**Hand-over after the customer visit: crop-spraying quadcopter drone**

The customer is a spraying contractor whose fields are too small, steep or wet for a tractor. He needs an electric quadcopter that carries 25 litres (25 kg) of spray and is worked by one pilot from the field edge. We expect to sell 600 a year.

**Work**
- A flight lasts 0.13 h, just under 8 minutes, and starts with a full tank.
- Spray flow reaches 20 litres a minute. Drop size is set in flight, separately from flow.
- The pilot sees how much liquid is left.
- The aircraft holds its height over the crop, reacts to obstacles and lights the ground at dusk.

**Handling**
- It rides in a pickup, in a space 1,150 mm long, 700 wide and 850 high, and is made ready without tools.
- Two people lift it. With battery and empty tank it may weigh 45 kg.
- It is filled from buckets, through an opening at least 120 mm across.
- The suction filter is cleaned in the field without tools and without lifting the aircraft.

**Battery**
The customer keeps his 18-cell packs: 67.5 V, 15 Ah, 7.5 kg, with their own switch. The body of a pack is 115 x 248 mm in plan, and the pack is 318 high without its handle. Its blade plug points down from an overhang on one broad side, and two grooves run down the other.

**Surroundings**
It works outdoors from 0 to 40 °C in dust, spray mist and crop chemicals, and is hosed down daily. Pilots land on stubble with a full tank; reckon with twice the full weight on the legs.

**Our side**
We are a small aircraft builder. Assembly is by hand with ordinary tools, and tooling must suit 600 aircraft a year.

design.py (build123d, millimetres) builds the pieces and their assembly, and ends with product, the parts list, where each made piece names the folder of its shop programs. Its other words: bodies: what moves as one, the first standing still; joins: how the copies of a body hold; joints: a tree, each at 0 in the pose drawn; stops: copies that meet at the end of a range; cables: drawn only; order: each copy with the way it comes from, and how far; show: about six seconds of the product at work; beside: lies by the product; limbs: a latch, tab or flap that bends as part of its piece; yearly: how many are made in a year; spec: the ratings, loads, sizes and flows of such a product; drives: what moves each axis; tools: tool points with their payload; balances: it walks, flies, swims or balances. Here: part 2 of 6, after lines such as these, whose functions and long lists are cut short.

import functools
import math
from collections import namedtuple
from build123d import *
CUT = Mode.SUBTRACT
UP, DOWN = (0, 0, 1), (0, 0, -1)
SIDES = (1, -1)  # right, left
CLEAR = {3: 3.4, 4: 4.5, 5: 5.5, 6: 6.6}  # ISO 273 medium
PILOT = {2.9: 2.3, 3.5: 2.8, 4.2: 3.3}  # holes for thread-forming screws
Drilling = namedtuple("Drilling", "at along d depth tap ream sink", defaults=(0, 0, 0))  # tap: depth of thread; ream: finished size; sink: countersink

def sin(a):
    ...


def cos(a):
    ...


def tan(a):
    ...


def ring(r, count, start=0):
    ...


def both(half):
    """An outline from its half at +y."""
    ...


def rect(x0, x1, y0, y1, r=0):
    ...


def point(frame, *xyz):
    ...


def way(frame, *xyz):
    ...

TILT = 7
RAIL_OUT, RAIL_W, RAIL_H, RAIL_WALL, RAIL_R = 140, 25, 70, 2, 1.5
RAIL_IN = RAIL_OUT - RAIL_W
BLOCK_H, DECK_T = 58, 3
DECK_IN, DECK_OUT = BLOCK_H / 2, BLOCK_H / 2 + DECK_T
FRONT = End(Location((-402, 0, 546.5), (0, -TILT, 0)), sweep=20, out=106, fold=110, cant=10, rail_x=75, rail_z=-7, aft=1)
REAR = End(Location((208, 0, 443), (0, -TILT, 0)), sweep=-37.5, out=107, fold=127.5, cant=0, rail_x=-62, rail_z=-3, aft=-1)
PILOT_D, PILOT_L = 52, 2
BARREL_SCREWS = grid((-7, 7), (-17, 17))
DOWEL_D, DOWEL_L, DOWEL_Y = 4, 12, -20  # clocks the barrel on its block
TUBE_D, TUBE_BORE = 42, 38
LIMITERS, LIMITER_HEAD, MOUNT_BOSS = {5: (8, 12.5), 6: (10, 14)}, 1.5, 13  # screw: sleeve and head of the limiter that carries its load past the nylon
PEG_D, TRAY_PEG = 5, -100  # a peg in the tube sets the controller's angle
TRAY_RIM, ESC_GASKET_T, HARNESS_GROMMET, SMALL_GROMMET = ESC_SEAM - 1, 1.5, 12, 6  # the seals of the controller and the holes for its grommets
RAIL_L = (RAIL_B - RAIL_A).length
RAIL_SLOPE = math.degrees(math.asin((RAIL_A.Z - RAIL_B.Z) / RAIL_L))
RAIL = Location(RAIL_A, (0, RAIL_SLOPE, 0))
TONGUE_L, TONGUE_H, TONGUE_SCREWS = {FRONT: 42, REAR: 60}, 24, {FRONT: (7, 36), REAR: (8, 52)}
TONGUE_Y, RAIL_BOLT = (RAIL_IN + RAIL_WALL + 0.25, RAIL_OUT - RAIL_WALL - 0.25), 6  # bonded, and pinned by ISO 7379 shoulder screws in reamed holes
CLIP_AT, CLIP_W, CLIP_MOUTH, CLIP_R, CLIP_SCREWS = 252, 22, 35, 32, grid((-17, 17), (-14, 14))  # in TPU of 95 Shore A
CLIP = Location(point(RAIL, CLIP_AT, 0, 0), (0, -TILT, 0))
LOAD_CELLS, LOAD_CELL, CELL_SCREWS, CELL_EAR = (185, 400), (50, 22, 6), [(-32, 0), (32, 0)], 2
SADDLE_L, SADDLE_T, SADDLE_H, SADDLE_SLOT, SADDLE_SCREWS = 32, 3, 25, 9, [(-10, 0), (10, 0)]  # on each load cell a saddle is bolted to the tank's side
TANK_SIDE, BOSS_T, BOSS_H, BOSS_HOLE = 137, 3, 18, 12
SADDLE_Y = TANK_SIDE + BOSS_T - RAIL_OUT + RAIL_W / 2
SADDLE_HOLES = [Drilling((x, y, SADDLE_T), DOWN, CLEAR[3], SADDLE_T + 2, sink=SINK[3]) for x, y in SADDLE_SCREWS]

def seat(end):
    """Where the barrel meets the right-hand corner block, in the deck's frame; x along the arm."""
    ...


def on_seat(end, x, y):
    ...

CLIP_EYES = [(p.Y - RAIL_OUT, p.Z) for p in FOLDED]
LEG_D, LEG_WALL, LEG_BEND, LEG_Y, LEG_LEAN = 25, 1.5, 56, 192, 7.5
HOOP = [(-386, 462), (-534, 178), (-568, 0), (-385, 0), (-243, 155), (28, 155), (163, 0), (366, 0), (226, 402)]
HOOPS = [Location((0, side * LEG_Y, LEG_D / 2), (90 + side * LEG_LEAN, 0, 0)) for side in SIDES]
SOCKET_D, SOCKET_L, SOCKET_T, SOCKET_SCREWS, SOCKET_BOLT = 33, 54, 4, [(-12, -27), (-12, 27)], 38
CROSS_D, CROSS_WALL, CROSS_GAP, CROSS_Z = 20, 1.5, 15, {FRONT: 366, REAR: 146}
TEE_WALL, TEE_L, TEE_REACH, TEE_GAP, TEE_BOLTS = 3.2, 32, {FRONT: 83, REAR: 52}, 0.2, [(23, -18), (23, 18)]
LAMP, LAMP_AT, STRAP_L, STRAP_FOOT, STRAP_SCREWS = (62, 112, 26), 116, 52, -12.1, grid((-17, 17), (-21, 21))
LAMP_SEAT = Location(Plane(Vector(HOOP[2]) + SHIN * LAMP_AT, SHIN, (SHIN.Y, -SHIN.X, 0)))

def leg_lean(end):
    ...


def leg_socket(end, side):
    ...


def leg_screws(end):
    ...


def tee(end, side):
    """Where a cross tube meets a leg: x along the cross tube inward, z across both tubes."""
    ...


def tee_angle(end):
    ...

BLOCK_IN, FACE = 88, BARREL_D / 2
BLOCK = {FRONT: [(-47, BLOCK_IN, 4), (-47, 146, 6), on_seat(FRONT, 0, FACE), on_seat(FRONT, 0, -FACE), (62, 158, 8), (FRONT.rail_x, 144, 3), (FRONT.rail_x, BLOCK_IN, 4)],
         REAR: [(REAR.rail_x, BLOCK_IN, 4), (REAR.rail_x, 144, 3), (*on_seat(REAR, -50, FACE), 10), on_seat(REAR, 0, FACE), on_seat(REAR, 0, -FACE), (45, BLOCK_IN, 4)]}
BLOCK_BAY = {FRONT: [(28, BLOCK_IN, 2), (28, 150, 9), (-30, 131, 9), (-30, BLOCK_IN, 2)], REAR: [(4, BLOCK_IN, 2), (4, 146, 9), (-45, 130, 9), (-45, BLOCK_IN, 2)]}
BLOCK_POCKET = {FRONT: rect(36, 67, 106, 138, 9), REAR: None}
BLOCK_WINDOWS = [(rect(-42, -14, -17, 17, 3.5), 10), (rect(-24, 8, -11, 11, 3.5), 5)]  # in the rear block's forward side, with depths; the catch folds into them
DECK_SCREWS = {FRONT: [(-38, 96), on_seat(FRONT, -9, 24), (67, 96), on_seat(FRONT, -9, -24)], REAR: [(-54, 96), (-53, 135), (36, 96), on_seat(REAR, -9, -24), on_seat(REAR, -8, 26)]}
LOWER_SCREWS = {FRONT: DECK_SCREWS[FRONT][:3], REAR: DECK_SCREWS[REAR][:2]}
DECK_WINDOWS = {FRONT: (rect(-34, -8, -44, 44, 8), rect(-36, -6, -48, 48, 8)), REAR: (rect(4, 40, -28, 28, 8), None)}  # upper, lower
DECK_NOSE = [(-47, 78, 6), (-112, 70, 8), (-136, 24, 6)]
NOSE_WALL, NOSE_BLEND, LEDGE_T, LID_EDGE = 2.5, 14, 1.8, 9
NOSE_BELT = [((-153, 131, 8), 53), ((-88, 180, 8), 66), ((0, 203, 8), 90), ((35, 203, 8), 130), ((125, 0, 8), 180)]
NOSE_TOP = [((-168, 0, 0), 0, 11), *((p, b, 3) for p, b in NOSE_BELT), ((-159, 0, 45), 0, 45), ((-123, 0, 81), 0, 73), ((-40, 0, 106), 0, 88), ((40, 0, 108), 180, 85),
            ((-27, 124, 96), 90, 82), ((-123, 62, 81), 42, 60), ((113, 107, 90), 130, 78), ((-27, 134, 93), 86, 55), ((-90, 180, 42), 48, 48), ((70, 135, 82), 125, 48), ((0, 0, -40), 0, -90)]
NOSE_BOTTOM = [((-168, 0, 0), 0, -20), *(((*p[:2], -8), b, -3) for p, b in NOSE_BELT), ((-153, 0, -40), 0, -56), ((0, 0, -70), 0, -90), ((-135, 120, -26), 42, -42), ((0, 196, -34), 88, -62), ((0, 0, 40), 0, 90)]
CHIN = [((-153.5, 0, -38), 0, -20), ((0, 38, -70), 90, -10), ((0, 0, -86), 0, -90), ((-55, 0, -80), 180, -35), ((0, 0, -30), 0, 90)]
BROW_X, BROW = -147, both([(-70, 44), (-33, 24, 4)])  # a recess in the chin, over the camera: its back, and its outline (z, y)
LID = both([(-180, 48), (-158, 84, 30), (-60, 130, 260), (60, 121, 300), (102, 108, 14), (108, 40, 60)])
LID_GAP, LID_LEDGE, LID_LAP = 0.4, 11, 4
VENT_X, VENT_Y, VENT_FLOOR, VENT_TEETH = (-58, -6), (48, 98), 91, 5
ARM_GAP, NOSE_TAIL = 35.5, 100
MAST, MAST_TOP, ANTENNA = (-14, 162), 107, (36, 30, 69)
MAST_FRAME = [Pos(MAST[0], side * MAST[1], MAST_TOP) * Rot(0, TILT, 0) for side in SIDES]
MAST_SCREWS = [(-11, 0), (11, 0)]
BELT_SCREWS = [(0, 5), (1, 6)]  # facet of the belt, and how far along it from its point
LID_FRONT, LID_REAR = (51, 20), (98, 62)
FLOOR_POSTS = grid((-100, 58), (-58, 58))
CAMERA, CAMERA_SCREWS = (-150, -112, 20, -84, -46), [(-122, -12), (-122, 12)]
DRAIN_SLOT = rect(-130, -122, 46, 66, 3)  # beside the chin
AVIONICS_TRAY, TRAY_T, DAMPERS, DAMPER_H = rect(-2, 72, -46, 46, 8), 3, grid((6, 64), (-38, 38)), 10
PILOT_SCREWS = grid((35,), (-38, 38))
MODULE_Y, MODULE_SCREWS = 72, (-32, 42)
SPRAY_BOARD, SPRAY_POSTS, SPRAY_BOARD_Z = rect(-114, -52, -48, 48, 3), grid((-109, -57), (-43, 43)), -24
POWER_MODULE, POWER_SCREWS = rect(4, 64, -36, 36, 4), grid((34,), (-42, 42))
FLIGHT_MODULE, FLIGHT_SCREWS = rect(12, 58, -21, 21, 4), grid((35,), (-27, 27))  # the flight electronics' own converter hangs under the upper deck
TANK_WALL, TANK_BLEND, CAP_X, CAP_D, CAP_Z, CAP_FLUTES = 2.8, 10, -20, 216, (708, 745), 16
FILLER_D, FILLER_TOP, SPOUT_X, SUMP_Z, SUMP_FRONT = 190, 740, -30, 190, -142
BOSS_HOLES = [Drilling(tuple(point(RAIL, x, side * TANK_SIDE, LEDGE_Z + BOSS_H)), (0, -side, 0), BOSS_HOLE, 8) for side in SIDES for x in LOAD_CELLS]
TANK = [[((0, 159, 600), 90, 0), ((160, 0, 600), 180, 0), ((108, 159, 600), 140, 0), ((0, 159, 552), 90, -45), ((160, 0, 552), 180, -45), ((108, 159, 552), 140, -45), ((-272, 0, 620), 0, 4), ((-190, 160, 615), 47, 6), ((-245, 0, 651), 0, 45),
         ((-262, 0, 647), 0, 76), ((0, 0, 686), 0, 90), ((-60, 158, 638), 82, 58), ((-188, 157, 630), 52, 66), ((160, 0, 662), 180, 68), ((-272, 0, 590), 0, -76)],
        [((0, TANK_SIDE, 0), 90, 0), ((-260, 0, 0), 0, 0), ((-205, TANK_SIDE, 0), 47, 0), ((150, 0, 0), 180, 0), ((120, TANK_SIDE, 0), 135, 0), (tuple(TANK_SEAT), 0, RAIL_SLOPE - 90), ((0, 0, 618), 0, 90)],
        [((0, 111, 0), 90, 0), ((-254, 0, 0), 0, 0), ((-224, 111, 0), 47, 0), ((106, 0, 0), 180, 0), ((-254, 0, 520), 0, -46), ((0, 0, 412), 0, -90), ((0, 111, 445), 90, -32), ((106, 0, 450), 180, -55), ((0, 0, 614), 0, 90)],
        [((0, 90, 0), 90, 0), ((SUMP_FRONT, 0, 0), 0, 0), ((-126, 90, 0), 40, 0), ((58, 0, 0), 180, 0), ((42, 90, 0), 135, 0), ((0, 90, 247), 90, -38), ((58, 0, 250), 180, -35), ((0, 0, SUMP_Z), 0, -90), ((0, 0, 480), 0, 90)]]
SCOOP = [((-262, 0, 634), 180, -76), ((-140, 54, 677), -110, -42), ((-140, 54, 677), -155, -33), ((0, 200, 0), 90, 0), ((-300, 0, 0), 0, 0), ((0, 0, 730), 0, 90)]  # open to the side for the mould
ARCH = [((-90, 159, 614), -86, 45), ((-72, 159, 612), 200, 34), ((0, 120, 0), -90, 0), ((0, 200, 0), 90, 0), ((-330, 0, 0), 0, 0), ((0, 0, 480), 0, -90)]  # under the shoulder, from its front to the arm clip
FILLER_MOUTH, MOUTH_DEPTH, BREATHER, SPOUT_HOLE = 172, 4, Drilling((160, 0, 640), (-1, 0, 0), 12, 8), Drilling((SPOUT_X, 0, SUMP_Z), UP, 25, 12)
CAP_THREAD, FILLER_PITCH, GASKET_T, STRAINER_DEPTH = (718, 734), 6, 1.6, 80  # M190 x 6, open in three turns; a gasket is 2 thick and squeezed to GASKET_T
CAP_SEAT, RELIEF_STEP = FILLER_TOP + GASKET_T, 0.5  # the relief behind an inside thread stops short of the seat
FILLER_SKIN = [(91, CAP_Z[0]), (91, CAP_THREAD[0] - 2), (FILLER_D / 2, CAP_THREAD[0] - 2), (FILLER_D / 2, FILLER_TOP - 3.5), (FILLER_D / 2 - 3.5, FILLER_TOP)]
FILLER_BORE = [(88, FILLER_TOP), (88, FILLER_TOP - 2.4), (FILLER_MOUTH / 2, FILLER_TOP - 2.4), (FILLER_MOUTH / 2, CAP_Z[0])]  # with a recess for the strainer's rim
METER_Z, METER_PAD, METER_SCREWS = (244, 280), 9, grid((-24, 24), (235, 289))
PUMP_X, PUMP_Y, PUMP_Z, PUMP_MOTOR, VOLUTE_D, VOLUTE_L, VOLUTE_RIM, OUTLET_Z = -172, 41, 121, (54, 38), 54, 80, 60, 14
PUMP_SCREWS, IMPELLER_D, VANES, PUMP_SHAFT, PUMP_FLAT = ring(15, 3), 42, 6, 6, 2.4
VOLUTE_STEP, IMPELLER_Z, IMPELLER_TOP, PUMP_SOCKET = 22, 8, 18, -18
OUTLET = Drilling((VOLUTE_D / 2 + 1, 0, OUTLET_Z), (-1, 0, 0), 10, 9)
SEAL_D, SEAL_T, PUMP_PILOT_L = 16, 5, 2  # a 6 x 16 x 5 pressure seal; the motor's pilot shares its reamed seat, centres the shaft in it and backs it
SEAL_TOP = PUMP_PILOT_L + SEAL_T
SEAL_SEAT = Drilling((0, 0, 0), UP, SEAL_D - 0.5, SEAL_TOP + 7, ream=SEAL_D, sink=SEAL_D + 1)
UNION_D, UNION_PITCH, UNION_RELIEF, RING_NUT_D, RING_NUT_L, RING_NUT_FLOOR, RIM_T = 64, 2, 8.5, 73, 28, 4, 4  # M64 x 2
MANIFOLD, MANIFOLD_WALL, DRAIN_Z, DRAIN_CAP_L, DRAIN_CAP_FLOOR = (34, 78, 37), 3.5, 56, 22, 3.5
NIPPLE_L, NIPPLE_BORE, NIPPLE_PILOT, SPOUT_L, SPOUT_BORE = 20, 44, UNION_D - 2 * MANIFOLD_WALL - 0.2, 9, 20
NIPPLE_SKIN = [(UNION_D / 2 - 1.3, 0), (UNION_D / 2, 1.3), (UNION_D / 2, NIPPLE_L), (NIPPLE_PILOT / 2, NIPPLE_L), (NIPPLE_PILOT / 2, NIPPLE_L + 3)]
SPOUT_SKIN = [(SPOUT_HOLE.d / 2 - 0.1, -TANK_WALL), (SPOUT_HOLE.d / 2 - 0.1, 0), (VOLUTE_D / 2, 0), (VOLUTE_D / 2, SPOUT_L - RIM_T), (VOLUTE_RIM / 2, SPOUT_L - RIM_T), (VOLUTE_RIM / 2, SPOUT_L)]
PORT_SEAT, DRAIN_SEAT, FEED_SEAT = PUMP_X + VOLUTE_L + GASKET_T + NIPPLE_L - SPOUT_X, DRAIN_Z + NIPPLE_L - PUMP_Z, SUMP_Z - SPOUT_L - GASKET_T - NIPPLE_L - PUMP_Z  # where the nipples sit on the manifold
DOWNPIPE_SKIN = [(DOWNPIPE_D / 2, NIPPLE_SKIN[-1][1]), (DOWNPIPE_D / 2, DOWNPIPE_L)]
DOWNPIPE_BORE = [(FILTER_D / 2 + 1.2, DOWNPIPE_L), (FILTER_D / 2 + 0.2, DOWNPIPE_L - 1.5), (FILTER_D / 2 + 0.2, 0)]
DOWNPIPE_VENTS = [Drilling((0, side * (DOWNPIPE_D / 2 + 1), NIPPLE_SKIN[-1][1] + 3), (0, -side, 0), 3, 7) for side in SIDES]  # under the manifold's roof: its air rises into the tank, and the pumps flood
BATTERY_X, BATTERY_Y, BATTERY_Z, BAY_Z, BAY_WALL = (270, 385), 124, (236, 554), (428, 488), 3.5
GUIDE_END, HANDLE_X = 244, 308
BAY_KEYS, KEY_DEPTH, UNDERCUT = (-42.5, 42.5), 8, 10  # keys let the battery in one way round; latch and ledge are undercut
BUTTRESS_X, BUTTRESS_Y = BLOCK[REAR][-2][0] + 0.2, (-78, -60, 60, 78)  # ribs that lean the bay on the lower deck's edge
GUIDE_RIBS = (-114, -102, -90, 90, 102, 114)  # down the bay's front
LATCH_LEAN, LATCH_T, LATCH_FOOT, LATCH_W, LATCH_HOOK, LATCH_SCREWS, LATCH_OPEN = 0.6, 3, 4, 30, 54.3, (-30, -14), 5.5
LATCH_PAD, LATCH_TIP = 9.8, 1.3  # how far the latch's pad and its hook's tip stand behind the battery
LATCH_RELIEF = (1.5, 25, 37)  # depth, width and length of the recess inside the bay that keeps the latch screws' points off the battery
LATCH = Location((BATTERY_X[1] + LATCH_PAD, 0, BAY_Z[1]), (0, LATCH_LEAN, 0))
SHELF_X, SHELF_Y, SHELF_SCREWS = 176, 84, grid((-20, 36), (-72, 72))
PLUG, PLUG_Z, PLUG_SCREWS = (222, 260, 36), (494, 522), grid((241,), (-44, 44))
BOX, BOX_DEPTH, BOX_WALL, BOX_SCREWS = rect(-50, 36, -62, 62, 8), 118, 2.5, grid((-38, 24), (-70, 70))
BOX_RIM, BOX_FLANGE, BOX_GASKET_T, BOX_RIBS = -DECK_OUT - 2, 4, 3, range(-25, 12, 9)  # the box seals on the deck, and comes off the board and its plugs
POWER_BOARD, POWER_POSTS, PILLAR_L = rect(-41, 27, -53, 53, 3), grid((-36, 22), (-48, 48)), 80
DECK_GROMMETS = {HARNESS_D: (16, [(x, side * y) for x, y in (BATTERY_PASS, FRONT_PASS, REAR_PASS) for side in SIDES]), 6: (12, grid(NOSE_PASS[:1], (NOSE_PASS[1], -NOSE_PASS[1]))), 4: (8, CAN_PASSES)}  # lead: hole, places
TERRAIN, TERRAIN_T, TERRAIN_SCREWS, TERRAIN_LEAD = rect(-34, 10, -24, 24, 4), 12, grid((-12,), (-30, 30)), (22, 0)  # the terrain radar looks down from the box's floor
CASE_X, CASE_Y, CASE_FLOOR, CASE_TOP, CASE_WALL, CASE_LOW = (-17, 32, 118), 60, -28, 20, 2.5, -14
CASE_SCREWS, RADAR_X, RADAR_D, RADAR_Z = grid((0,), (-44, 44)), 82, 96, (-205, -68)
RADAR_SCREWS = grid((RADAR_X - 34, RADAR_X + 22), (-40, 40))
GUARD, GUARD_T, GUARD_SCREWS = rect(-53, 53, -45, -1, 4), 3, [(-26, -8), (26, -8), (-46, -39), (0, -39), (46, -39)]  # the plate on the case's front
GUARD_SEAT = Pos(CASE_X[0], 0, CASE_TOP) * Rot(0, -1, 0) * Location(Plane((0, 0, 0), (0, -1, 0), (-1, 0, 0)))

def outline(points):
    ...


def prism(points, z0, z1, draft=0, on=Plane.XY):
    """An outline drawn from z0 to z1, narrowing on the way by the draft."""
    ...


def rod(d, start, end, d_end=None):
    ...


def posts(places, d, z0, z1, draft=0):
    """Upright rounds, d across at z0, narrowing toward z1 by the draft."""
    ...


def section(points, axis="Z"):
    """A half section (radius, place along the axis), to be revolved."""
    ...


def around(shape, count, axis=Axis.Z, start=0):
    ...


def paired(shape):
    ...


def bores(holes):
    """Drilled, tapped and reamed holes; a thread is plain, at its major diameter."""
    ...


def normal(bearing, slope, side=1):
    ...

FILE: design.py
def faceted(facets, blend, inset=0, sides=SIDES):
    """A convex body bounded by facets, its edges blended; inset gives the room behind a wall of that thickness."""
    core = Solid.make_box(3000, 3000, 3000, Plane((-1500, -1500, -1500)))
    for (x, y, z), bearing, slope in facets:
        for side in sides if bearing % 180 else (1,):
            out = normal(bearing, slope, side)
            core = core.split(Plane(Vector(x, side * y, z) - out * blend, z_dir=out), Keep.BOTTOM)
    return core.solid().offset_3d([], blend - inset, kind=Kind.ARC)


def half_space(z, side):
    """All above (1) or below (-1) a level."""
    return prism(rect(-900, 900, -900, 900), z, z + side * 900)


# ---- Nose ----
@functools.cache
def nose_top(inset=0):
    return faceted(NOSE_TOP, NOSE_BLEND, inset)


@functools.cache
def nose_bottom(inset=0):
    return faceted(NOSE_BOTTOM, NOSE_BLEND, inset)


def chin(inset=0):
    return faceted(CHIN, 7, inset)


def brow(grow=0):
    """The recess over the camera; with grow, the wall round it."""
    face = outline([(y, z, *r) for z, y, *r in BROW])
    face = Face(face.outer_wire().offset_2d(grow)) if grow else face
    return Solid.extrude(Plane.YZ.offset(BROW_X + grow) * face, (-30, 0, 6)).rotate(Axis((BROW_X, 0, BROW[1][0]), (0, 1, 0)), -2)


def lid_zone(grow, z0=-5):
    """What lies over the lid's outline, made wider by grow; its sides have draft."""
    top = Pos(0, 0, 120) * Rot(180, 0, 0) * Solid.extrude_taper(Face(outline(LID[::-1]).outer_wire().offset_2d(grow + 0.5)), (0, 0, 130), 0.7)
    return top.split(Plane.XY.offset(z0))


def arm_gaps(y_in, more=0):
    """The openings for the hinge barrels, and aft of them for the folded arms and the rails."""
    axis = seat(FRONT)
    barrel = rod(2 * (ARM_GAP + more), point(axis, -20, 0, 0), point(axis, 90, 0, 0))
    aft = prism([on_seat(FRONT, 90, 0), on_seat(FRONT, -20, 0), (on_seat(FRONT, -20, 0)[0], y_in - more), (150, y_in - more), (150, 260)], -ARM_GAP - more, ARM_GAP + more)
    return paired(barrel.fuse(aft))


def masts(inset=0):
    """The hollow posts of the positioning antennas; their tops are level."""
    cone = rod(56 - 2 * inset, (*MAST, 50), (*MAST, MAST_TOP + 6), 42 - 2 * inset)
    return paired(cone.split(Plane(MAST_FRAME[0] * Pos(0, 0, -inset)), Keep.BOTTOM))


def belt_screws():
    """Where the screws of the belt enter the top shell, and the way out there."""
    out = []
    for side in SIDES:
        for facet, along in BELT_SCREWS:
            (x, y, z), bearing = NOSE_BELT[facet]
            out.append((Vector(x + along * sin(bearing), side * (y + along * cos(bearing)), z), normal(bearing, 3, side)))
    return out


def lid_screws():
    """Where the lid's screws enter it, and the way out there."""
    front = [(Vector(NOSE_TOP[0][0][0] + LID_FRONT[1] * tan(NOSE_TOP[0][2]), side * LID_FRONT[0], LID_FRONT[1]), normal(*NOSE_TOP[0][1:])) for side in SIDES]
    rear = [max(nose_top().find_intersection_points(Axis((LID_REAR[0], side * LID_REAR[1], 0), UP)), key=lambda hit: hit[0].Z) for side in SIDES]
    return front + rear


def nose_top_holes():
    antennas = [Drilling(tuple(point(frame, x, y, 0)), tuple(way(frame, *DOWN)), d, 5) for frame in MAST_FRAME for (x, y), d in (*((p, CLEAR[3]) for p in MAST_SCREWS), ((0, 0), 10))]
    return [*antennas, *(Drilling(tuple(at), tuple(-out), CLEAR[3], 5) for at, out in belt_screws()), *(Drilling(tuple(at - out * NOSE_WALL), tuple(-out), PILOT[2.9], 12) for at, out in lid_screws())]


def lid_bosses():
    """Columns under the ledge that take the lid's screws."""
    feet = [at - out * (6.6 if out.Z > 0.5 else 5.2) - Vector(0, 0, 4) for at, out in lid_screws()]
    return [rod(6, foot, foot + Vector(0, 0, 30), 6.6).intersect(nose_top(NOSE_WALL + 0.5)).solid() for foot in feet]


def nose_top_room():
    ledge = lid_zone(LID_LAP).cut(nose_top(NOSE_WALL + LEDGE_T))
    return nose_top(NOSE_WALL).cut(ledge).fuse(*masts(NOSE_WALL))


def make_nose_top(drilled=True):
    with BuildPart() as part:
        add([nose_top(), *masts()])
        add(nose_top_room(), mode=CUT)
        add(lid_bosses())
        add(lid_zone(LID_GAP, LID_EDGE - LID_GAP).cut(nose_top(NOSE_WALL)), mode=CUT)  # the lid lies flush on a ledge
        add(lid_zone(-LID_LEDGE, 30).intersect(prism(rect(-150, LID_REAR[0] - 8, -200, 200), 0, 200)), mode=CUT)
        add([half_space(0, -1), *arm_gaps(RAIL_IN - 3)], mode=CUT)
        if drilled:
            add(bores(nose_top_holes()), mode=CUT)
    return part.part


def lid_holes():
    return [Drilling(tuple(at), tuple(-out), CLEAR[3], 5) for at, out in lid_screws()]


def vent(wall=0):
    """The scoop ahead of an air inlet; with wall, the skin under it."""
    (x0, x1), (y0, y1) = VENT_X, VENT_Y
    side = [(x0, VENT_FLOOR + 15 - wall), (x1 - wall / 2, VENT_FLOOR - wall), (x1 - wall / 2 + 0.6, VENT_FLOOR + 22), (x0, VENT_FLOOR + 22)]
    return prism(side, 0, -150, on=Plane.XZ).intersect(prism(rect(x0 - 5, x1 + 5, y0 - wall - 0.4, y1 + wall + 0.4), VENT_FLOOR + 23, VENT_FLOOR - 5, 1)).solid()


def vent_teeth():
    """The grille across an inlet's mouth."""
    x, (y0, y1), z = VENT_X[1] - 1.2, VENT_Y, VENT_FLOOR
    side = prism([(x - 9, z + 2), (x, z - 0.6), (x - 0.2, z + 7), (x - 4, z + 7)], 0, -150, on=Plane.XZ)
    return [side.intersect(prism(rect(x - 12, x + 2, y - 0.9, y + 0.9), z - 1, z + 8, 1.5)).solid() for y in (y0 + (k + 1) * (y1 - y0) / (VENT_TEETH + 1) for k in range(VENT_TEETH))]


def make_lid(drilled=True):
    with BuildPart() as part:
        add(nose_top())
        add(nose_top(NOSE_WALL).cut(*paired(vent(2))), mode=CUT)
        add(lid_zone(0, LID_EDGE), mode=Mode.INTERSECT)
        add(paired(vent()), mode=CUT)
        add([side for tooth in vent_teeth() for side in paired(tooth)])
        if drilled:
            add(bores(lid_holes()), mode=CUT)
    return part.part


def belt_tabs():
    """Tongues on the bottom shell that stand inside the top shell and take the belt's screws."""
    out = []
    for at, way_out in belt_screws():
        frame = Plane((at.X, at.Y, 0), (way_out.X, way_out.Y, 0), UP)
        side = prism([(-NOSE_WALL - 4.9, -60), (-1, -60), (-1, -1), (-NOSE_WALL + 0.3, 0), (-NOSE_WALL - 0.4, 14), (-NOSE_WALL - 3.6, 14)], -8, 8, on=Plane.XZ)
        out.append(Location(frame) * side.intersect(prism(rect(-20, 10, -7, 7), -60, 15, 0.8)).solid())
    return out


def nose_bottom_holes():
    return [Drilling(tuple(at - out * NOSE_WALL), tuple(-out), PILOT[2.9], 7) for at, out in belt_screws()]


def lens_opening():
    return prism(rect(CAMERA[0] - 20, CAMERA[1] + 1.8, -CAMERA[2] - 1.8, CAMERA[2] + 1.8, 3), -100, CAMERA[4] + 1, 1)


def drain_slots():
    return paired(prism(DRAIN_SLOT, -70, -48, 1))


def nose_bottom_openings():
    legs = prism([(-22, BLOCK_IN - 4, 8), (150, BLOCK_IN - 4), (150, 260), (-22, 260)], 5, -100)
    return [*arm_gaps(BLOCK_IN), *paired(legs), lens_opening(), *drain_slots(), prism(rect(NOSE_TAIL, 150, -100, 100), 5, -100)]


def floor_cores():
    return posts(FLOOR_POSTS, 4.4, -72, -DECK_OUT - 15, 0.7)


def make_nose_bottom(drilled=True):
    with BuildPart() as part:
        add([nose_bottom(), chin()])
        add([nose_bottom(NOSE_WALL).fuse(chin(NOSE_WALL)).cut(brow(NOSE_WALL)), brow(), half_space(0, 1)], mode=CUT)
        add([tab.intersect(nose_bottom(1)).solid() for tab in belt_tabs()])
        add(posts(FLOOR_POSTS, 8.4, -69, -DECK_OUT, 0.7))
        add([*posts(FLOOR_POSTS, PILOT[3.5], -DECK_OUT, -DECK_OUT - 13), *floor_cores()], mode=CUT)
        add(nose_bottom_openings(), mode=CUT)
        if drilled:
            add(bores(nose_bottom_holes()), mode=CUT)
    return part.part


# ---- Tank ----
def creases(body):
    """The edges at which a body's faces meet at an angle."""
    faces = {}
    for face in body.faces():
        for edge in face.edges():
            faces.setdefault(edge, []).append(face)
    return [edge for edge, at in faces.items() if len(at) == 2 and at[0].normal_at(edge @ 0.5).get_angle(at[1].normal_at(edge @ 0.5)) > 2]


def tank_body(inset=0):
    """Shoulder, waist, sump and the throat under the filler, still closed."""
    first, *rest = (faceted(facets, TANK_BLEND, inset) for facets in TANK)
    first = first.cut(*(side for hollow in (SCOOP, ARCH) for side in paired(faceted(hollow, 12, -inset, sides=(1,))))).solid()
    first = first.fillet(6 - inset, creases(first))
    throat = rod(FILLER_D + 44 - 2.2 * inset, (CAP_X, 0, 662), (CAP_X, 0, CAP_Z[0] - inset), FILLER_D - 2 - 1.2 * inset)
    body = first.fuse(*rest, throat).solid()
    return body.fillet(5 + inset, [edge for edge in creases(body) if 300 < edge.center().Z < 600])


def make_tank():
    with BuildPart() as part:
        add(tank_body())
        add([tank_body(TANK_WALL), *posts([(CAP_X, 0)], FILLER_MOUTH, CAP_Z[0], CAP_Z[0] - MOUTH_DEPTH), *bores([BREATHER, SPOUT_HOLE, *BOSS_HOLES])], mode=CUT)
    return part.part


def fluted(d, count, depth):
    """A round outline with shallow finger flutes."""
    step = 360 / count
    return [p for k in range(count) for p in ((*ring(d / 2, 1, k * step - step / 5)[0], 6), (*ring(d / 2, 1, k * step + step / 5)[0], 6), (*ring(d / 2 - depth, 1, (k + 0.5) * step)[0], 8))]


def make_filler_neck():
    # Carries the cap's thread, and is welded on the tank's throat: a rotational mould holds no thread to size
    with BuildPart() as part:
        revolve(section([*FILLER_SKIN, *FILLER_BORE]), Axis.Z)
    return part.part


def make_spout():
    # Spin-welded under the sump with its ring nut on it; z runs down
    with BuildPart() as part:
        revolve(section([(SPOUT_BORE / 2, -TANK_WALL), *SPOUT_SKIN, (SPOUT_BORE / 2, SPOUT_L)]), Axis.Z)
    return part.part


def make_cap(threaded=True):
    z0, z1 = CAP_Z
    neck, under, mouth = FILLER_D / 2, CAP_SEAT, CAP_THREAD[0]
    with BuildPart() as part:
        add(prism(fluted(CAP_D, CAP_FLUTES, 3), z0, z1 - 4, 1))
        revolve(section([(0, z1 - 4), (104, z1 - 4), (101, z1), (0, z1)]), Axis.Z)
        add(prism(fluted(CAP_D - 5.6, CAP_FLUTES, 3), z0 - 1, z1 - 6, 1), mode=CUT)
        add(rod(202.6, (0, 0, z1 - 7), (0, 0, under), 201), mode=CUT)
        revolve(section([(neck - 2.7, mouth), (neck + 2.95, mouth), (neck + 3.17, under + 1), (neck - 2.92, under + 1)]), Axis.Z)  # sleeve for the thread
        if threaded:
            add(posts([(0, 0)], FILLER_D, mouth, under - RELIEF_STEP), mode=CUT)
    return part.part


def make_strainer():
    # The basket in the filler; its rim lies below the gasket's seat
    (rim, ledge), top, low, r = FILLER_BORE[1], FILLER_TOP - 0.4, FILLER_TOP - STRAINER_DEPTH, FILLER_MOUTH / 2 - 0.6
    with BuildPart() as part:
        revolve(section([(0, low), (r - 12, low), (r, ledge), (rim - 0.4, ledge), (rim - 0.4, top), (r - 1.6, top), (r - 13.5, low + 1.8), (0, low + 1.8)]), Axis.Z)
        for reach, count in ((22, 12), (52, 30)):
            add(around(prism(rect(reach - 11, reach + 11, -0.9, 0.9), low - 1, low + 3), count), mode=CUT)
        add(Rot(0, 0, 15) * prism(rect(-30, 30, -1.2, 1.2), low + 1, low + 42, 0.6))  # a fin to lift it by
    return part.part


def make_meter_pad():
    # Welded on the sump's front wall to carry the flow meter; z runs forward from the wall
    places = [(y, z - sum(METER_Z) / 2) for y, z in METER_SCREWS]
    with BuildPart() as part:
        add(prism(rect(-31, 31, -34, 34, 6), 0, 2.5))
        add(posts(places, 8, 2, METER_PAD, 1))
        add(posts(places, PILOT[3.5] + 0.1, METER_PAD, 1, 0.6), mode=CUT)
    return part.part


# ---- Pumps and manifold ----
def manifold_body(inset=0):
    """Origin on the spout's axis at the pumps' height; x aft."""
    x, y, z = (v - inset for v in MANIFOLD)
    tub = prism(rect(-y, y, -z, z, 30 - inset), 0, x, 1, on=Plane.YZ)
    d = UNION_D - 2 * inset
    riser = rod(d, (0, 0, DRAIN_SEAT), (0, 0, FEED_SEAT))
    ports = [rod(d, (PORT_SEAT, side * PUMP_Y, 0), (-x + 2, side * PUMP_Y, 0), d + 0.3) for side in SIDES]
    return tub.fuse(tub.mirror(Plane.YZ), riser, *ports)


def manifold_half(side):
    with BuildPart() as part:
        add(manifold_body())
        add(manifold_body(MANIFOLD_WALL), mode=CUT)
        split(bisect_by=Plane.YZ, keep=Keep.TOP if side > 0 else Keep.BOTTOM)
    return part.part


def make_manifold_front():
    return manifold_half(-1)


def make_manifold_rear():
    return manifold_half(1)


def make_nipple():
    # The threaded half of a union, welded into the manifold
    with BuildPart() as part:
        revolve(section([(NIPPLE_BORE / 2, 0), *NIPPLE_SKIN, (NIPPLE_BORE / 2, NIPPLE_SKIN[-1][1])]), Axis.Z)
    return part.part


def make_downpipe():
    # The union under the tank; its pipe leads the liquid into the filter
    with BuildPart() as part:
        revolve(section([*NIPPLE_SKIN, *DOWNPIPE_SKIN, *DOWNPIPE_BORE]), Axis.Z)
        add(bores(DOWNPIPE_VENTS), mode=CUT)
    return part.part


def union_nut(d, length, floor, hole, threaded):
    """A ribbed nut for the M64 x 2 unions, closed at z = 0."""
    with BuildPart() as part:
        add(rod(d - 2.4, (0, 0, length), (0, 0, 0), d - 3.4))
        add(around(prism(rect(d / 2 - 3, d / 2, -2, 2), length, 3, 1), 16))
        add(posts([(0, 0)], UNION_D - 2.3, floor, length, -0.55), mode=CUT)
        if threaded:
            add(posts([(0, 0)], UNION_D, floor + RELIEF_STEP, length), mode=CUT)
        if hole:
            add(rod(hole, (0, 0, 0), (0, 0, floor)), mode=CUT)
    return part.part


def make_ring_nut(threaded=True):
    return union_nut(RING_NUT_D, RING_NUT_L, RING_NUT_FLOOR, VOLUTE_D + 2.4, threaded)


def make_drain_cap(threaded=True):
    return union_nut(RING_NUT_D + 1, DRAIN_CAP_L, DRAIN_CAP_FLOOR, 0, threaded)


def make_volute(drilled=True):
    r, rim, seat = VOLUTE_D / 2, VOLUTE_L - RIM_T, SEAL_D / 2
    boss = [(seat + 2.6, 4), (seat + 2.5, SEAL_TOP), (seat - 0.5, SEAL_TOP), (seat - 0.5, 0)]  # cored small
    with BuildPart() as part:
        revolve(section([(r, 0), (r + 0.8, rim), (VOLUTE_RIM / 2, rim), (VOLUTE_RIM / 2 + 0.05, VOLUTE_L), (r - 1.9, VOLUTE_L), (r - 2.5, VOLUTE_STEP), (r - 3.7, VOLUTE_STEP), (r - 3.9, 4), *boss]), Axis.Z)
        add(posts(PUMP_SCREWS, CLEAR[3], -1, 5), mode=CUT)
        if drilled:
            add(bores([OUTLET, SEAL_SEAT]), mode=CUT)
    return part.part


def make_pump_inlet():
    """Leads the liquid to the impeller's eye; it stands on the volute's step."""
    r = VOLUTE_D / 2
    with BuildPart() as part:
        revolve(section([(9, VOLUTE_STEP), (r - 2.7, VOLUTE_STEP), (r - 2.1, VOLUTE_L), (r - 4.1, VOLUTE_L), (r - 4.7, VOLUTE_STEP + 2.2), (9, VOLUTE_STEP + 2.2)]), Axis.Z)
    return part.part


def make_impeller():
    vane = [(7.5, 1), (13, 0.4), (19.4, -6.2), (18.2, -7.6), (12.2, -1.6), (7.5, -1)]  # swept back
    with BuildPart() as part:
        revolve(section([(0, IMPELLER_Z), (IMPELLER_D / 2, IMPELLER_Z), (IMPELLER_D / 2, 10.2), (5.5, 10.2), (5.3, IMPELLER_TOP), (0, IMPELLER_TOP)]), Axis.Z)
        add(around(prism(vane, 10, 21.2, 0.6), VANES))
        add(flatted(PUMP_SHAFT + 0.3, PUMP_FLAT + 0.15, IMPELLER_Z, IMPELLER_TOP, 0.55), mode=CUT)
    return part.part


def flatted(d, flat, z0, z1, draft=0):
    """A shaft with a driving flat, or its seat, narrowing toward z1 by the draft."""
    return posts([(0, 0)], d, z0, z1, draft)[0].split(Plane((flat, 0, z0), z_dir=(1, 0, math.copysign(tan(draft), z1 - z0))), Keep.BOTTOM)


# ---- Frame ----
def tongue(end):
    x = end.rail_x
    return [(x, TONGUE_Y[0]), (x + end.aft * TONGUE_L[end], TONGUE_Y[0], 1), (x + end.aft * TONGUE_L[end], TONGUE_Y[1], 1), (x, TONGUE_Y[1])]


def tongue_screws(end):
    return [end.rail_x + end.aft * step for step in TONGUE_SCREWS[end]]


def block_holes(end):
    face, inward = seat(end), tuple(way(seat(end), -1, 0, 0))
    holes = [Drilling(tuple(point(face, -PILOT_L - 0.3, y, z)), inward, 5, 19, 16.5) for y, z in BARREL_SCREWS]
    holes += [Drilling(tuple(point(face, -PILOT_L - 0.3, end.aft * 4, 0)), inward, 22, 48), Drilling(tuple(point(face, -PILOT_L - 0.3, -end.aft * DOWEL_Y, 0)), inward, DOWEL_D - 0.2, 10, ream=DOWEL_D + 0.02)]
    holes += [Drilling((x, TONGUE_Y[1], 0), (0, -1, 0), RAIL_BOLT - 0.2, RAIL_W + 1, ream=RAIL_BOLT) for x in tongue_screws(end)]
    for side in SIDES:
        holes += [Drilling((x, y, side * DECK_IN), (0, 0, -side), 4, 11, 8.5) for x, y in DECK_SCREWS[end]]
        holes += [Drilling((x, y, side * DECK_IN), (0, 0, -side), 6, 14.5, 11) for x, y in leg_screws(end)]
    return holes


def block_outline(end):
    return [*BLOCK[end], *BLOCK_BAY[end]]


def corner_block(end):
    """Joins a hinge barrel, a rail, a leg and two decks. Turned over, it serves on the left."""
    with BuildPart() as part:
        extrude(outline(block_outline(end)), DECK_IN, both=True)
        extrude(outline(tongue(end)), TONGUE_H / 2, both=True)
        if BLOCK_POCKET[end]:
            extrude(outline(BLOCK_POCKET[end]), DECK_IN, both=True, mode=CUT)
        else:
            add([seat(end) * prism(window, -FACE - 1, deep - FACE, on=Plane.XZ) for window, deep in BLOCK_WINDOWS], mode=CUT)
        add(seat(end) * rod(PILOT_D, (1, 0, 0), (-PILOT_L - 0.3, 0, 0)), mode=CUT)
        add(bores(block_holes(end)), mode=CUT)
    return part.part


def make_front_block():
    return corner_block(FRONT)


def make_rear_block():
    return corner_block(REAR)


def rail_holes():
    """The holes in its sides pass both walls, so that one rail fits either side."""
    bolts = [point(RAIL.inverse() * end.deck, x, 0, 0) for end in (FRONT, REAR) for x in tongue_screws(end)]
    clip = [point(RAIL.inverse() * CLIP, x, 0, z) for x, z in CLIP_SCREWS]
    return [*(Drilling((p.X, RAIL_W / 2, p.Z), (0, -1, 0), RAIL_BOLT - 0.2, RAIL_W + 5, ream=RAIL_BOLT) for p in bolts),
            *(Drilling((p.X, side * RAIL_W / 2, p.Z), (0, -side, 0), PILOT[4.2], RAIL_WALL + 2) for p in clip for side in SIDES),
            *(Drilling((cell + x, y, RAIL_H / 2), DOWN, PILOT[4.2], RAIL_WALL + 2) for cell in LOAD_CELLS for x, y in CELL_SCREWS)]

def make_rail():
    lap = RAIL_H / 2 * tan(RAIL_SLOPE + TILT)
    with BuildPart() as part:
        with BuildSketch(Plane.YZ.offset(-lap)):
            RectangleRounded(RAIL_W, RAIL_H, RAIL_R)
            Rectangle(RAIL_W - 2 * RAIL_WALL, RAIL_H - 2 * RAIL_WALL, mode=CUT)
        extrude(amount=RAIL_L + 2 * lap)
        add(prism([(lap, -RAIL_H / 2), (RAIL_L + lap, -RAIL_H / 2), (RAIL_L - lap, RAIL_H / 2), (-lap, RAIL_H / 2)], -RAIL_W, RAIL_W, on=Plane.XZ), mode=Mode.INTERSECT)
        add(bores(rail_holes()), mode=CUT)
    return part.part


def deck_outline(end, lower):
    return both([*DECK_NOSE[::-1] * (end is FRONT and lower), *BLOCK[end][1:-1]])


def deck_holes(end, lower):
    """Round holes (x, y, d) that the laser cuts, and tapped holes."""
    fixing = [(*p, CLEAR[4]) for p in (LOWER_SCREWS if lower else DECK_SCREWS)[end]] + [(*p, CLEAR[6]) for p in leg_screws(end) if lower]
    cut, tapped = [(x, side * y, d) for x, y, d in fixing for side in SIDES], []
    if end is FRONT and lower:
        cut += [*((*p, CLEAR[4]) for p in FLOOR_POSTS), *((*p, CLEAR[3]) for p in CAMERA_SCREWS), *((*p, 4.2) for p in SPRAY_POSTS), (-83, 0, 30)]
        tapped = [(*p, 3) for p in POWER_SCREWS]
    elif end is FRONT:
        cut += [(*p, 10) for p in FLOOR_POSTS if p[0] > 0]
        tapped = [*((*p, 3) for p in (*DAMPERS, *FLIGHT_SCREWS)), *((x, side * MODULE_Y, 3) for x in MODULE_SCREWS for side in SIDES)]
    elif lower:
        cut += [*((*p, 5.4) for p in BOX_SCREWS), *((*p, hole) for hole, places in DECK_GROMMETS.values() for p in places)]
        tapped = [(*p, 3) for p in POWER_POSTS]
    else:
        cut += [(*p, 5.4) for p in SHELF_SCREWS]
    return cut, [Drilling((x, y, DECK_T), DOWN, d, DECK_T + 4, DECK_T + 1.5) for x, y, d in tapped]


def deck(end, lower):
    """The decks above and below the corner blocks are the frame's cross members."""
    cut, tapped = deck_holes(end, lower)
    with BuildPart() as part:
        with BuildSketch():
            add(outline(deck_outline(end, lower)))
            if DECK_WINDOWS[end][lower]:
                add(outline(DECK_WINDOWS[end][lower]), mode=CUT)
            for x, y, d in cut:
                with Locations((x, y)):
                    Circle(d / 2, mode=CUT)
        extrude(amount=DECK_T, dir=UP)
        if tapped:
            add(bores(tapped), mode=CUT)
    return part.part


def make_front_upper_deck():
    return deck(FRONT, False)


def make_front_lower_deck():
    return deck(FRONT, True)


def make_rear_upper_deck():
    return deck(REAR, False)


def make_rear_lower_deck():
    return deck(REAR, True)


def make_avionics_tray():
    with BuildPart() as part:
        extrude(outline(AVIONICS_TRAY), TRAY_T)
        add([*posts(DAMPERS, CLEAR[3], 0, TRAY_T), *bores(tray_holes())], mode=CUT)
    return part.part


def tray_holes():
    return [Drilling((x, y, TRAY_T), DOWN, 3, TRAY_T + 4, TRAY_T + 1.5) for x, y in PILOT_SCREWS]


def saddle_slot(middle):
    return rect(-SADDLE_SLOT / 2, SADDLE_SLOT / 2, middle - CLEAR[5] / 2, middle + CLEAR[5] / 2, CLEAR[5] / 2 - 0.01)


def make_tank_saddle():
    """The tank stands on its foot and is bolted to its upstand; y runs outward."""
    t, y, top = SADDLE_T, SADDLE_Y, SADDLE_T + SADDLE_H
    with BuildPart() as part:
        add(prism([(-LOAD_CELL[1] / 2, 0), (y + t, 0, 2 * t), (y + t, top), (y, top), (y, t, t), (-LOAD_CELL[1] / 2, t)], -SADDLE_L / 2, SADDLE_L / 2, on=Plane.YZ))
        add(prism([(-SADDLE_L / 2, -1), (SADDLE_L / 2, -1), (SADDLE_L / 2, top, 8), (-SADDLE_L / 2, top, 8)], -30, 30, on=Plane.XZ), mode=Mode.INTERSECT)
        add([prism(saddle_slot(t + BOSS_H), 0, -30, on=Plane.XZ), *bores(SADDLE_HOLES)], mode=CUT)
    return part.part


def clip_holes():
    return [Drilling((z, 3.7, -x), (0, -1, 0), CLEAR[4], 6) for x, z in CLIP_SCREWS]


def make_clip(drilled=True):
    """Two jaws that hold the folded tubes. x is up, y out from the rail, z along the tubes."""
    half, r, mouth = CLIP_W / 2, CLIP_R, CLIP_MOUTH / 2
    jaw = [(r, -r, r - 1), (r, 10, 20), (r - 3, 30, 2), (mouth + 5.5, 30, 1.5), (mouth, 15, 6), (mouth, -6)]
    with BuildPart() as part:
        add(prism(rect(-24, 24, 0, 3.8), 0, 24, 0.5))
        for y, x in CLIP_EYES:
            s = math.copysign(1, x)
            add(prism([(-s, 2), (s * 26, 2), (s * 42, 8), (x + s * 12, y - 27), (x - s * 27, y - 8), (s * 36, 34), (s * 18, 19), (-s, 19)], 0, half, 1))
            add(Pos(x, y) * prism([*jaw, *((-p[0], *p[1:]) for p in jaw[::-1])], 0, half, 1))
        for y, x in CLIP_EYES:
            s = math.copysign(1, x)
            add(prism([(s * 2, 6), (s * 25, 6), (s * 40, 12), (x - s * 6, y - 33), (x - s * 27, y - 15), (s * 39, 30.5), (s * 20, 15), (s * 2, 15)], half + 1, 2.5, 1), mode=CUT)
            add(Pos(x, y) * prism([(24.4, 16, 1.5), (28.4, 16, 1.5), (28.4, -28.4, 28), (-28.4, -28.4, 28), (-28.4, 16, 1.5), (-24.4, 16, 1.5), (-24.4, -24.4, 24), (24.4, -24.4, 24)], half + 1, 2.5, 1), mode=CUT)
            add(rod(TUBE_D + 0.1, (x, y, 0), (x, y, half), TUBE_D + 0.5), mode=CUT)
        mirror(about=Plane.XY)
        if drilled:
            add(bores(clip_holes()), mode=CUT)
    return part.part


# ---- Landing gear ----
def hoop_path():
    """The hoop's corners, its ends stopping short of the decks."""
    ends = [point(HOOPS[0].inverse() * leg_socket(end, 1), 0, 0, LEG_D / 2 * tan(leg_lean(end)) + 0.5) for end in (FRONT, REAR)]
    return [tuple(ends[0])[:2], *HOOP[1:-1], tuple(ends[1])[:2]]


def hoop_holes(side):
    frames = [HOOPS[side < 0].inverse() * leg_socket(end, side) for end in (FRONT, REAR)]
    bolts = [Drilling(tuple(point(frame, 0, -LEG_D / 2 - 1, SOCKET_BOLT)), tuple(way(frame, 0, 1, 0)), CLEAR[5], LEG_D + 4) for frame in frames]
    return [*bolts, Drilling(tuple(point(LAMP_SEAT, 0, 0, LEG_D / 2 + 1)), tuple(way(LAMP_SEAT, *DOWN)), PEG_D + 0.1, 7)]


def hoop(side):
    path = hoop_path()
    with BuildPart() as part:
        with BuildLine() as line:
            FilletPolyline(*path, radius=LEG_BEND)
        with BuildSketch(Plane(path[0], z_dir=Vector(path[1]) - Vector(path[0]))):
            Circle(LEG_D / 2)
            Circle(LEG_D / 2 - LEG_WALL, mode=CUT)
        sweep(path=line.line)
        add(bores(hoop_holes(side)), mode=CUT)
    return part.part


def make_right_hoop():
    return hoop(1)


def make_left_hoop():
    return hoop(-1)


def socket_face(end):
    return Rot(0, -leg_lean(end), 0)


def socket_holes(end):
    face = socket_face(end)
    return [*(Drilling(tuple(point(face, x, y, 0)), tuple(way(face, *UP)), LIMITERS[6][0], SOCKET_T + 3) for x, y in SOCKET_SCREWS), Drilling((0, -SOCKET_D / 2, SOCKET_BOLT), (0, 1, 0), CLEAR[5], SOCKET_D + 2)]


def socket_for(end, drilled):
    """Holds a leg under its corner block; z runs down the leg."""
    face, lean = socket_face(end), leg_lean(end)
    long = SOCKET_D / 2 / cos(lean) + 1.5
    x = SOCKET_SCREWS[0][0]
    sole = lambda less: outline(both([(long - less, 16 - less, 12), (x + 6, 36 - less, 7), (x - 9 + less, 36 - less, 7), (-long - 3 + less, 12, 10)]))
    with BuildPart() as part:
        loft([face * sole(0), Pos(0, 0, SOCKET_T / cos(lean)) * face * sole(0.2)], ruled=True)
        add(rod(SOCKET_D + 0.6, (0, 0, -15), (0, 0, SOCKET_L), SOCKET_D - 0.8))
        split(bisect_by=Plane(face), keep=Keep.TOP)
        add(rod(LEG_D + 1.4, (0, 0, -15), (0, 0, SOCKET_L), LEG_D + 0.1), mode=CUT)
        if drilled:
            add(bores(socket_holes(end)), mode=CUT)
    return part.part


def make_front_socket(drilled=True):
    return socket_for(FRONT, drilled)


def make_rear_socket(drilled=True):
    return socket_for(REAR, drilled)


def tee_tubes(end, wall):
    return [Rot(0, 0, -tee_angle(end)) * rod(LEG_D + 2 * wall, (0, -50, 0), (0, 50, 0)), rod(CROSS_D + 2 * wall, (0 if wall else CROSS_GAP, 0, 0), (90, 0, 0))]


def tee_half(end, hand):
    """Half of the clamp between a leg and a cross tube, lying on z = 0; the other half is its mirror image."""
    lean = Rot(0, 0, -tee_angle(end))
    edge = [tuple(point(lean, x, y, 0))[:2] for x, y in ((-20, TEE_L), (-20, -TEE_L), (19, -TEE_L))] + [(TEE_REACH[end], -17), (TEE_REACH[end], 17), tuple(point(lean, 19, TEE_L, 0))[:2]]
    with BuildPart() as part:
        add([*tee_tubes(end, TEE_WALL), prism(rect(0, 90, -50, 50), 0, 4)])
        add(prism(edge, TEE_GAP, 20, 1.5), mode=Mode.INTERSECT)
        add([*tee_tubes(end, 0), *posts(TEE_BOLTS, CLEAR[4], 0, 10)], mode=CUT)
    return part.part if hand > 0 else mirror(part.part, Plane.XY)


def make_front_tee():
    return tee_half(FRONT, 1)


def make_front_tee_back():
    return tee_half(FRONT, -1)


def make_rear_tee():
    return tee_half(REAR, 1)


def make_rear_tee_back():
    return tee_half(REAR, -1)


def cross_half(end):
    return tee(end, 1).position.Y - CROSS_GAP


def cross_holes():
    return [Drilling((x, y, CROSS_D / 2 + 1), DOWN, CLEAR[4], CROSS_D + 4) for x, y in CASE_SCREWS]


def cross_tube(end):
    with BuildPart() as part:
        with BuildSketch(Plane.XZ):
            Circle(CROSS_D / 2)
            Circle(CROSS_D / 2 - CROSS_WALL, mode=CUT)
        extrude(amount=cross_half(end), both=True)
        if end is FRONT:
            add(bores(cross_holes()), mode=CUT)
    return part.part


def make_front_cross_tube():
    return cross_tube(FRONT)


def make_rear_cross_tube():
    return cross_tube(REAR)


def make_lamp_strap():
    """Clamps a lamp to its leg. The leg lies along x, the lamp toward -z."""
    r, foot = LEG_D / 2, STRAP_FOOT
    with BuildPart() as part:
        add(prism([(-27, foot), (27, foot), (27, foot + 3.5), (r + 3.6, foot + 3.5), (r + 3, r + 3, r + 2.5), (-r - 3, r + 3, r + 2.5), (-r - 3.6, foot + 3.5), (-27, foot + 3.5)], -40, 40, on=Plane.YZ))
        add(prism(rect(-STRAP_L / 2, STRAP_L / 2, -26, 26, 4), foot, 20, 1), mode=Mode.INTERSECT)
        add([rod(LEG_D, (-40, 0, 0), (40, 0, 0)), prism([(-r - 0.4, foot - 1), (r + 0.4, foot - 1), (r, 0), (-r, 0)], -40, 40, on=Plane.YZ), *posts(STRAP_SCREWS, CLEAR[4], -20, 0)], mode=CUT)
        add(posts([(0, 0)], PEG_D, r + 1.5, r - 2, 1))  # aims the lamp
    return part.part


def case_plan(inset=0):
    return both([(CASE_X[0] + inset, CASE_Y - inset, 7 - inset), (CASE_X[1] - 1.3 * inset, CASE_Y - inset, 0.9)])


def case_body(inset=0):
    """The tall part round the cross tube, and the low tray behind it."""
    tray = both([(CASE_X[1] - (0.2 if inset else 5), CASE_Y - 3 - inset, 0.9), (CASE_X[2] - inset, CASE_Y - 3 - inset, 20 - inset)])
    return prism(case_plan(inset), CASE_TOP + inset, CASE_FLOOR + inset, 1), prism(tray, CASE_LOW + inset, CASE_FLOOR + inset, 1)


def over_tray():
    return prism([(CASE_X[1] - 1.2, CASE_TOP + 1), (CASE_X[1] - 0.7, CASE_LOW), (200, CASE_LOW), (200, CASE_TOP + 1)], -90, 90, on=Plane.XZ)


def case_saddle():
    r = CROSS_D / 2
    return [rod(CROSS_D, (0, -70, 0), (0, 70, 0)), prism([(-r, 0), (r, 0), (r + 0.5, CASE_TOP), (-r - 0.5, CASE_TOP)], -70, 70, on=Plane.XZ)]


def guard_holes():
    return [Drilling(tuple(point(GUARD_SEAT, x, y, 0)), tuple(way(GUARD_SEAT, *DOWN)), PILOT[2.9], 8) for x, y in GUARD_SCREWS]


def make_sensor_case(drilled=True):
    """Hangs on the front cross tube, and carries the obstacle radar."""
    with BuildPart() as part:
        add(case_body())
        add([*case_body(CASE_WALL), over_tray()], mode=CUT)
        add(posts(CASE_SCREWS, 10, CASE_FLOOR + 1, -CROSS_D / 2 + 2, 1))
        add([prism(rect(CASE_X[0] + 1.2, -CROSS_D / 2 - 0.2, x - 3.2, x + 3.2), CASE_FLOOR + 1, CASE_TOP + y + 4, 0.55) for x, y in GUARD_SCREWS])  # ribs for the plate's screws
        add(case_saddle(), mode=CUT)
        add([*posts(CASE_SCREWS, CLEAR[4] + 0.5, 0, CASE_FLOOR - 1, 0.6), *posts(RADAR_SCREWS, CLEAR[4], CASE_FLOOR - 1, CASE_LOW), *posts([(RADAR_X, 0)], 14, CASE_FLOOR - 1, CASE_LOW)], mode=CUT)
        if drilled:
            add(bores(guard_holes()), mode=CUT)
    return part.part


def make_sensor_plate():
    with BuildPart() as part:
        extrude(outline(GUARD), GUARD_T, dir=UP)
        with Locations(*GUARD_SCREWS):
            Hole(CLEAR[3] / 2)
    return part.part


def make_sensor_lid():
    with BuildPart() as part:
        add(prism(case_plan(), CASE_TOP, CASE_TOP + CASE_WALL))
        add(posts(CASE_SCREWS, 10, CASE_TOP + 1, CROSS_D / 2 - 2, 1))
        add([rod(CROSS_D, (0, -70, 0), (0, 70, 0)), *posts(CASE_SCREWS, CLEAR[4] + 0.5, 0, 30, 0.6)], mode=CUT)
    return part.part


# ---- Battery bay and power box ----
SHELF = REAR.deck * Pos(0, 0, DECK_OUT)


def bay_holes():
    shelf = [Drilling(tuple(point(SHELF, x, y, BAY_WALL)), tuple(way(SHELF, *DOWN)), CLEAR[4], 6) for x, y in SHELF_SCREWS]
    return [*shelf, *(Drilling(tuple(point(LATCH, 0, 0, z)), tuple(way(LATCH, -1, 0, 0)), PILOT[2.9], 8) for z in LATCH_SCREWS)]


def latch_holes():
    return [Drilling((LATCH_FOOT, 0, z), (-1, 0, 0), CLEAR[3], LATCH_FOOT + 2) for z in LATCH_SCREWS]


def make_battery_latch(drilled=True):
    # The battery pushes it aside on its way in; pulled back by a thumb, it lets the battery out
    t, z, reach = LATCH_T, LATCH_HOOK, LATCH_TIP - LATCH_PAD
    side = [(0, -36), (LATCH_FOOT, -36), (LATCH_FOOT, -10), (t, -7), (t, 20), (LATCH_FOOT, 26), (LATCH_FOOT, z + 4.6), (reach + 7.2, z + 4.6), (reach + 7.2, z + 6.4), (reach + 11, z + 12.6), (reach + 8, z + 13.6), (reach, z + 1), (reach, z), (0, z - reach * tan(UNDERCUT))]
    with BuildPart() as part:
        add(prism(side, 0, LATCH_W / 2, 0.6, on=Plane.XZ))
        mirror(about=Plane.XZ)
        if drilled:
            add(bores(latch_holes()), mode=CUT)
    return part.part


def plug_pad(inset=0):
    return prism(rect(PLUG[0] - 6 + inset, BATTERY_X[0] - 5.5 - inset, -54 + inset, 54 - inset, 6 - inset), 470, PLUG_Z[0] - inset, 1.5)


def bay_sleeve(grow):
    return rect(BATTERY_X[0] - grow, BATTERY_X[1] + grow, -BATTERY_Y - grow, BATTERY_Y + grow, 8 + grow)


def bay_room():
    play, top, (deep, wide, long) = 3, BAY_Z[1] + 20, LATCH_RELIEF
    with BuildPart() as part:
        add(prism(bay_sleeve(play), top, GUIDE_END, 0.55))
        add(prism(rect(BATTERY_X[1], BATTERY_X[1] + play + deep, -wide / 2, wide / 2), top, BAY_Z[1] - long, 0.55))
    return part.solid()


def make_battery_bay(drilled=True):
    """The collar that the battery drops into, with a shelf on the rear deck for its socket."""
    (x0, x1), (z0, z1), under = BATTERY_X, BAY_Z, SHELF * half_space(0, -1)
    with BuildPart() as part:
        add(prism(rect(SHELF_X, x0, -SHELF_Y, SHELF_Y, 8), 470, 500, 1).intersect(SHELF * half_space(BAY_WALL, -1)))
        add(plug_pad())
        add([prism([(SHELF_X + 20, 475), (x0 - 5.5, 475), (x0 - 5.5, 502), (x0 - 16, 502)], y - 1.3, y + 1.3, on=Plane.XZ) for y in (-60, 60)])
        add([under, plug_pad(3)], mode=CUT)
        add([prism(bay_sleeve(BAY_WALL + 2.8), z1, GUIDE_END, 0.6), *posts(PLUG_SCREWS, 9, PLUG_Z[0] - 1, PLUG_Z[0] - 11, 1)])
        add([prism(rect(240, x0 - 4, y - 1.8, y + 1.8), 483, 408, 0.55).intersect(REAR.deck * prism(rect(BUTTRESS_X, 90, -90, 90), -60, 60)).solid() for y in BUTTRESS_Y])
        add([prism(rect(x0 - 8.4, x0 - 1, y - 3, y + 3), z1, GUIDE_END, 0.55) for y in GUIDE_RIBS])
        add(prism(rect(x1 + 4, LATCH.position.X, -15, 15), z1, z1 - 40, LATCH_LEAN))
        add(prism(rect(x0 - 5.5, x1 + 5.5, -BATTERY_Y - 10, BATTERY_Y + 10, 13), z1, z1 - 3.5, 1))  # lip
        add(bay_room(), mode=CUT)
        add([prism(rect(x1 - KEY_DEPTH + 0.5, x1 + 4, y - 2, y + 2), z0, z1, 0.55) for y in BAY_KEYS])
        add(prism([(x0 + 14, GUIDE_END), (x0 + 62, z0), (x1 + 20, z0), (x1 + 20, GUIDE_END)], -150, 150, on=Plane.XZ), mode=CUT)
        add([prism(rect(PLUG[0] + 4, PLUG[1] - 4, -26, 26, 4), 485, 500), *posts(PLUG_SCREWS, PILOT[4.2], 480, 500)], mode=CUT)
        if drilled:
            add(bores(bay_holes()), mode=CUT)
    return part.part


def inset_rect(points, by):
    (x0, y0, r), _, (x1, y1, _), _ = points
    return rect(x0 + by, x1 - by, y0 + by, y1 - by, r - by)


def make_box_gasket():
    # Closed-cell foam, squeezed by a third
    with BuildPart() as part:
        with BuildSketch():
            add(outline(inset_rect(BOX, -BOX_FLANGE)))
            add(outline(inset_rect(BOX, BOX_WALL)), mode=CUT)
        extrude(amount=BOX_GASKET_T, dir=UP)
    return part.part


def make_power_box():
    top, floor = BOX_RIM, -DECK_OUT - BOX_DEPTH
    with BuildPart() as part:
        add([prism(BOX, top, floor, 0.8), prism(inset_rect(BOX, -BOX_FLANGE), top, top - 3)])
        add([prism(rect(x - 8, x + 8, -77, 77, 5), top, top - 3) for x in {p[0] for p in BOX_SCREWS}])
        add([prism(rect(x - 1.7, x + 1.7, BOX[0][1] - 1.5, BOX[2][1] + 1.5), top, floor + 10, 0.55) for x in BOX_RIBS])
        add(posts(BOX_SCREWS, 7.6, top, -DECK_OUT, 2))  # the pads limit the gasket's squeeze
        add(prism(inset_rect(BOX, BOX_WALL), top, floor + BOX_WALL, 0.8), mode=CUT)
        add(posts(TERRAIN_SCREWS, 6.6, floor + 1, floor + 11, 1))
        add([*posts(TERRAIN_SCREWS, PILOT[2.9], floor, floor + 9), *posts(BOX_SCREWS, CLEAR[4], -DECK_OUT, top - 4), *posts([TERRAIN_LEAD], SMALL_GROMMET, floor, floor + BOX_WALL)], mode=CUT)
    return part.part
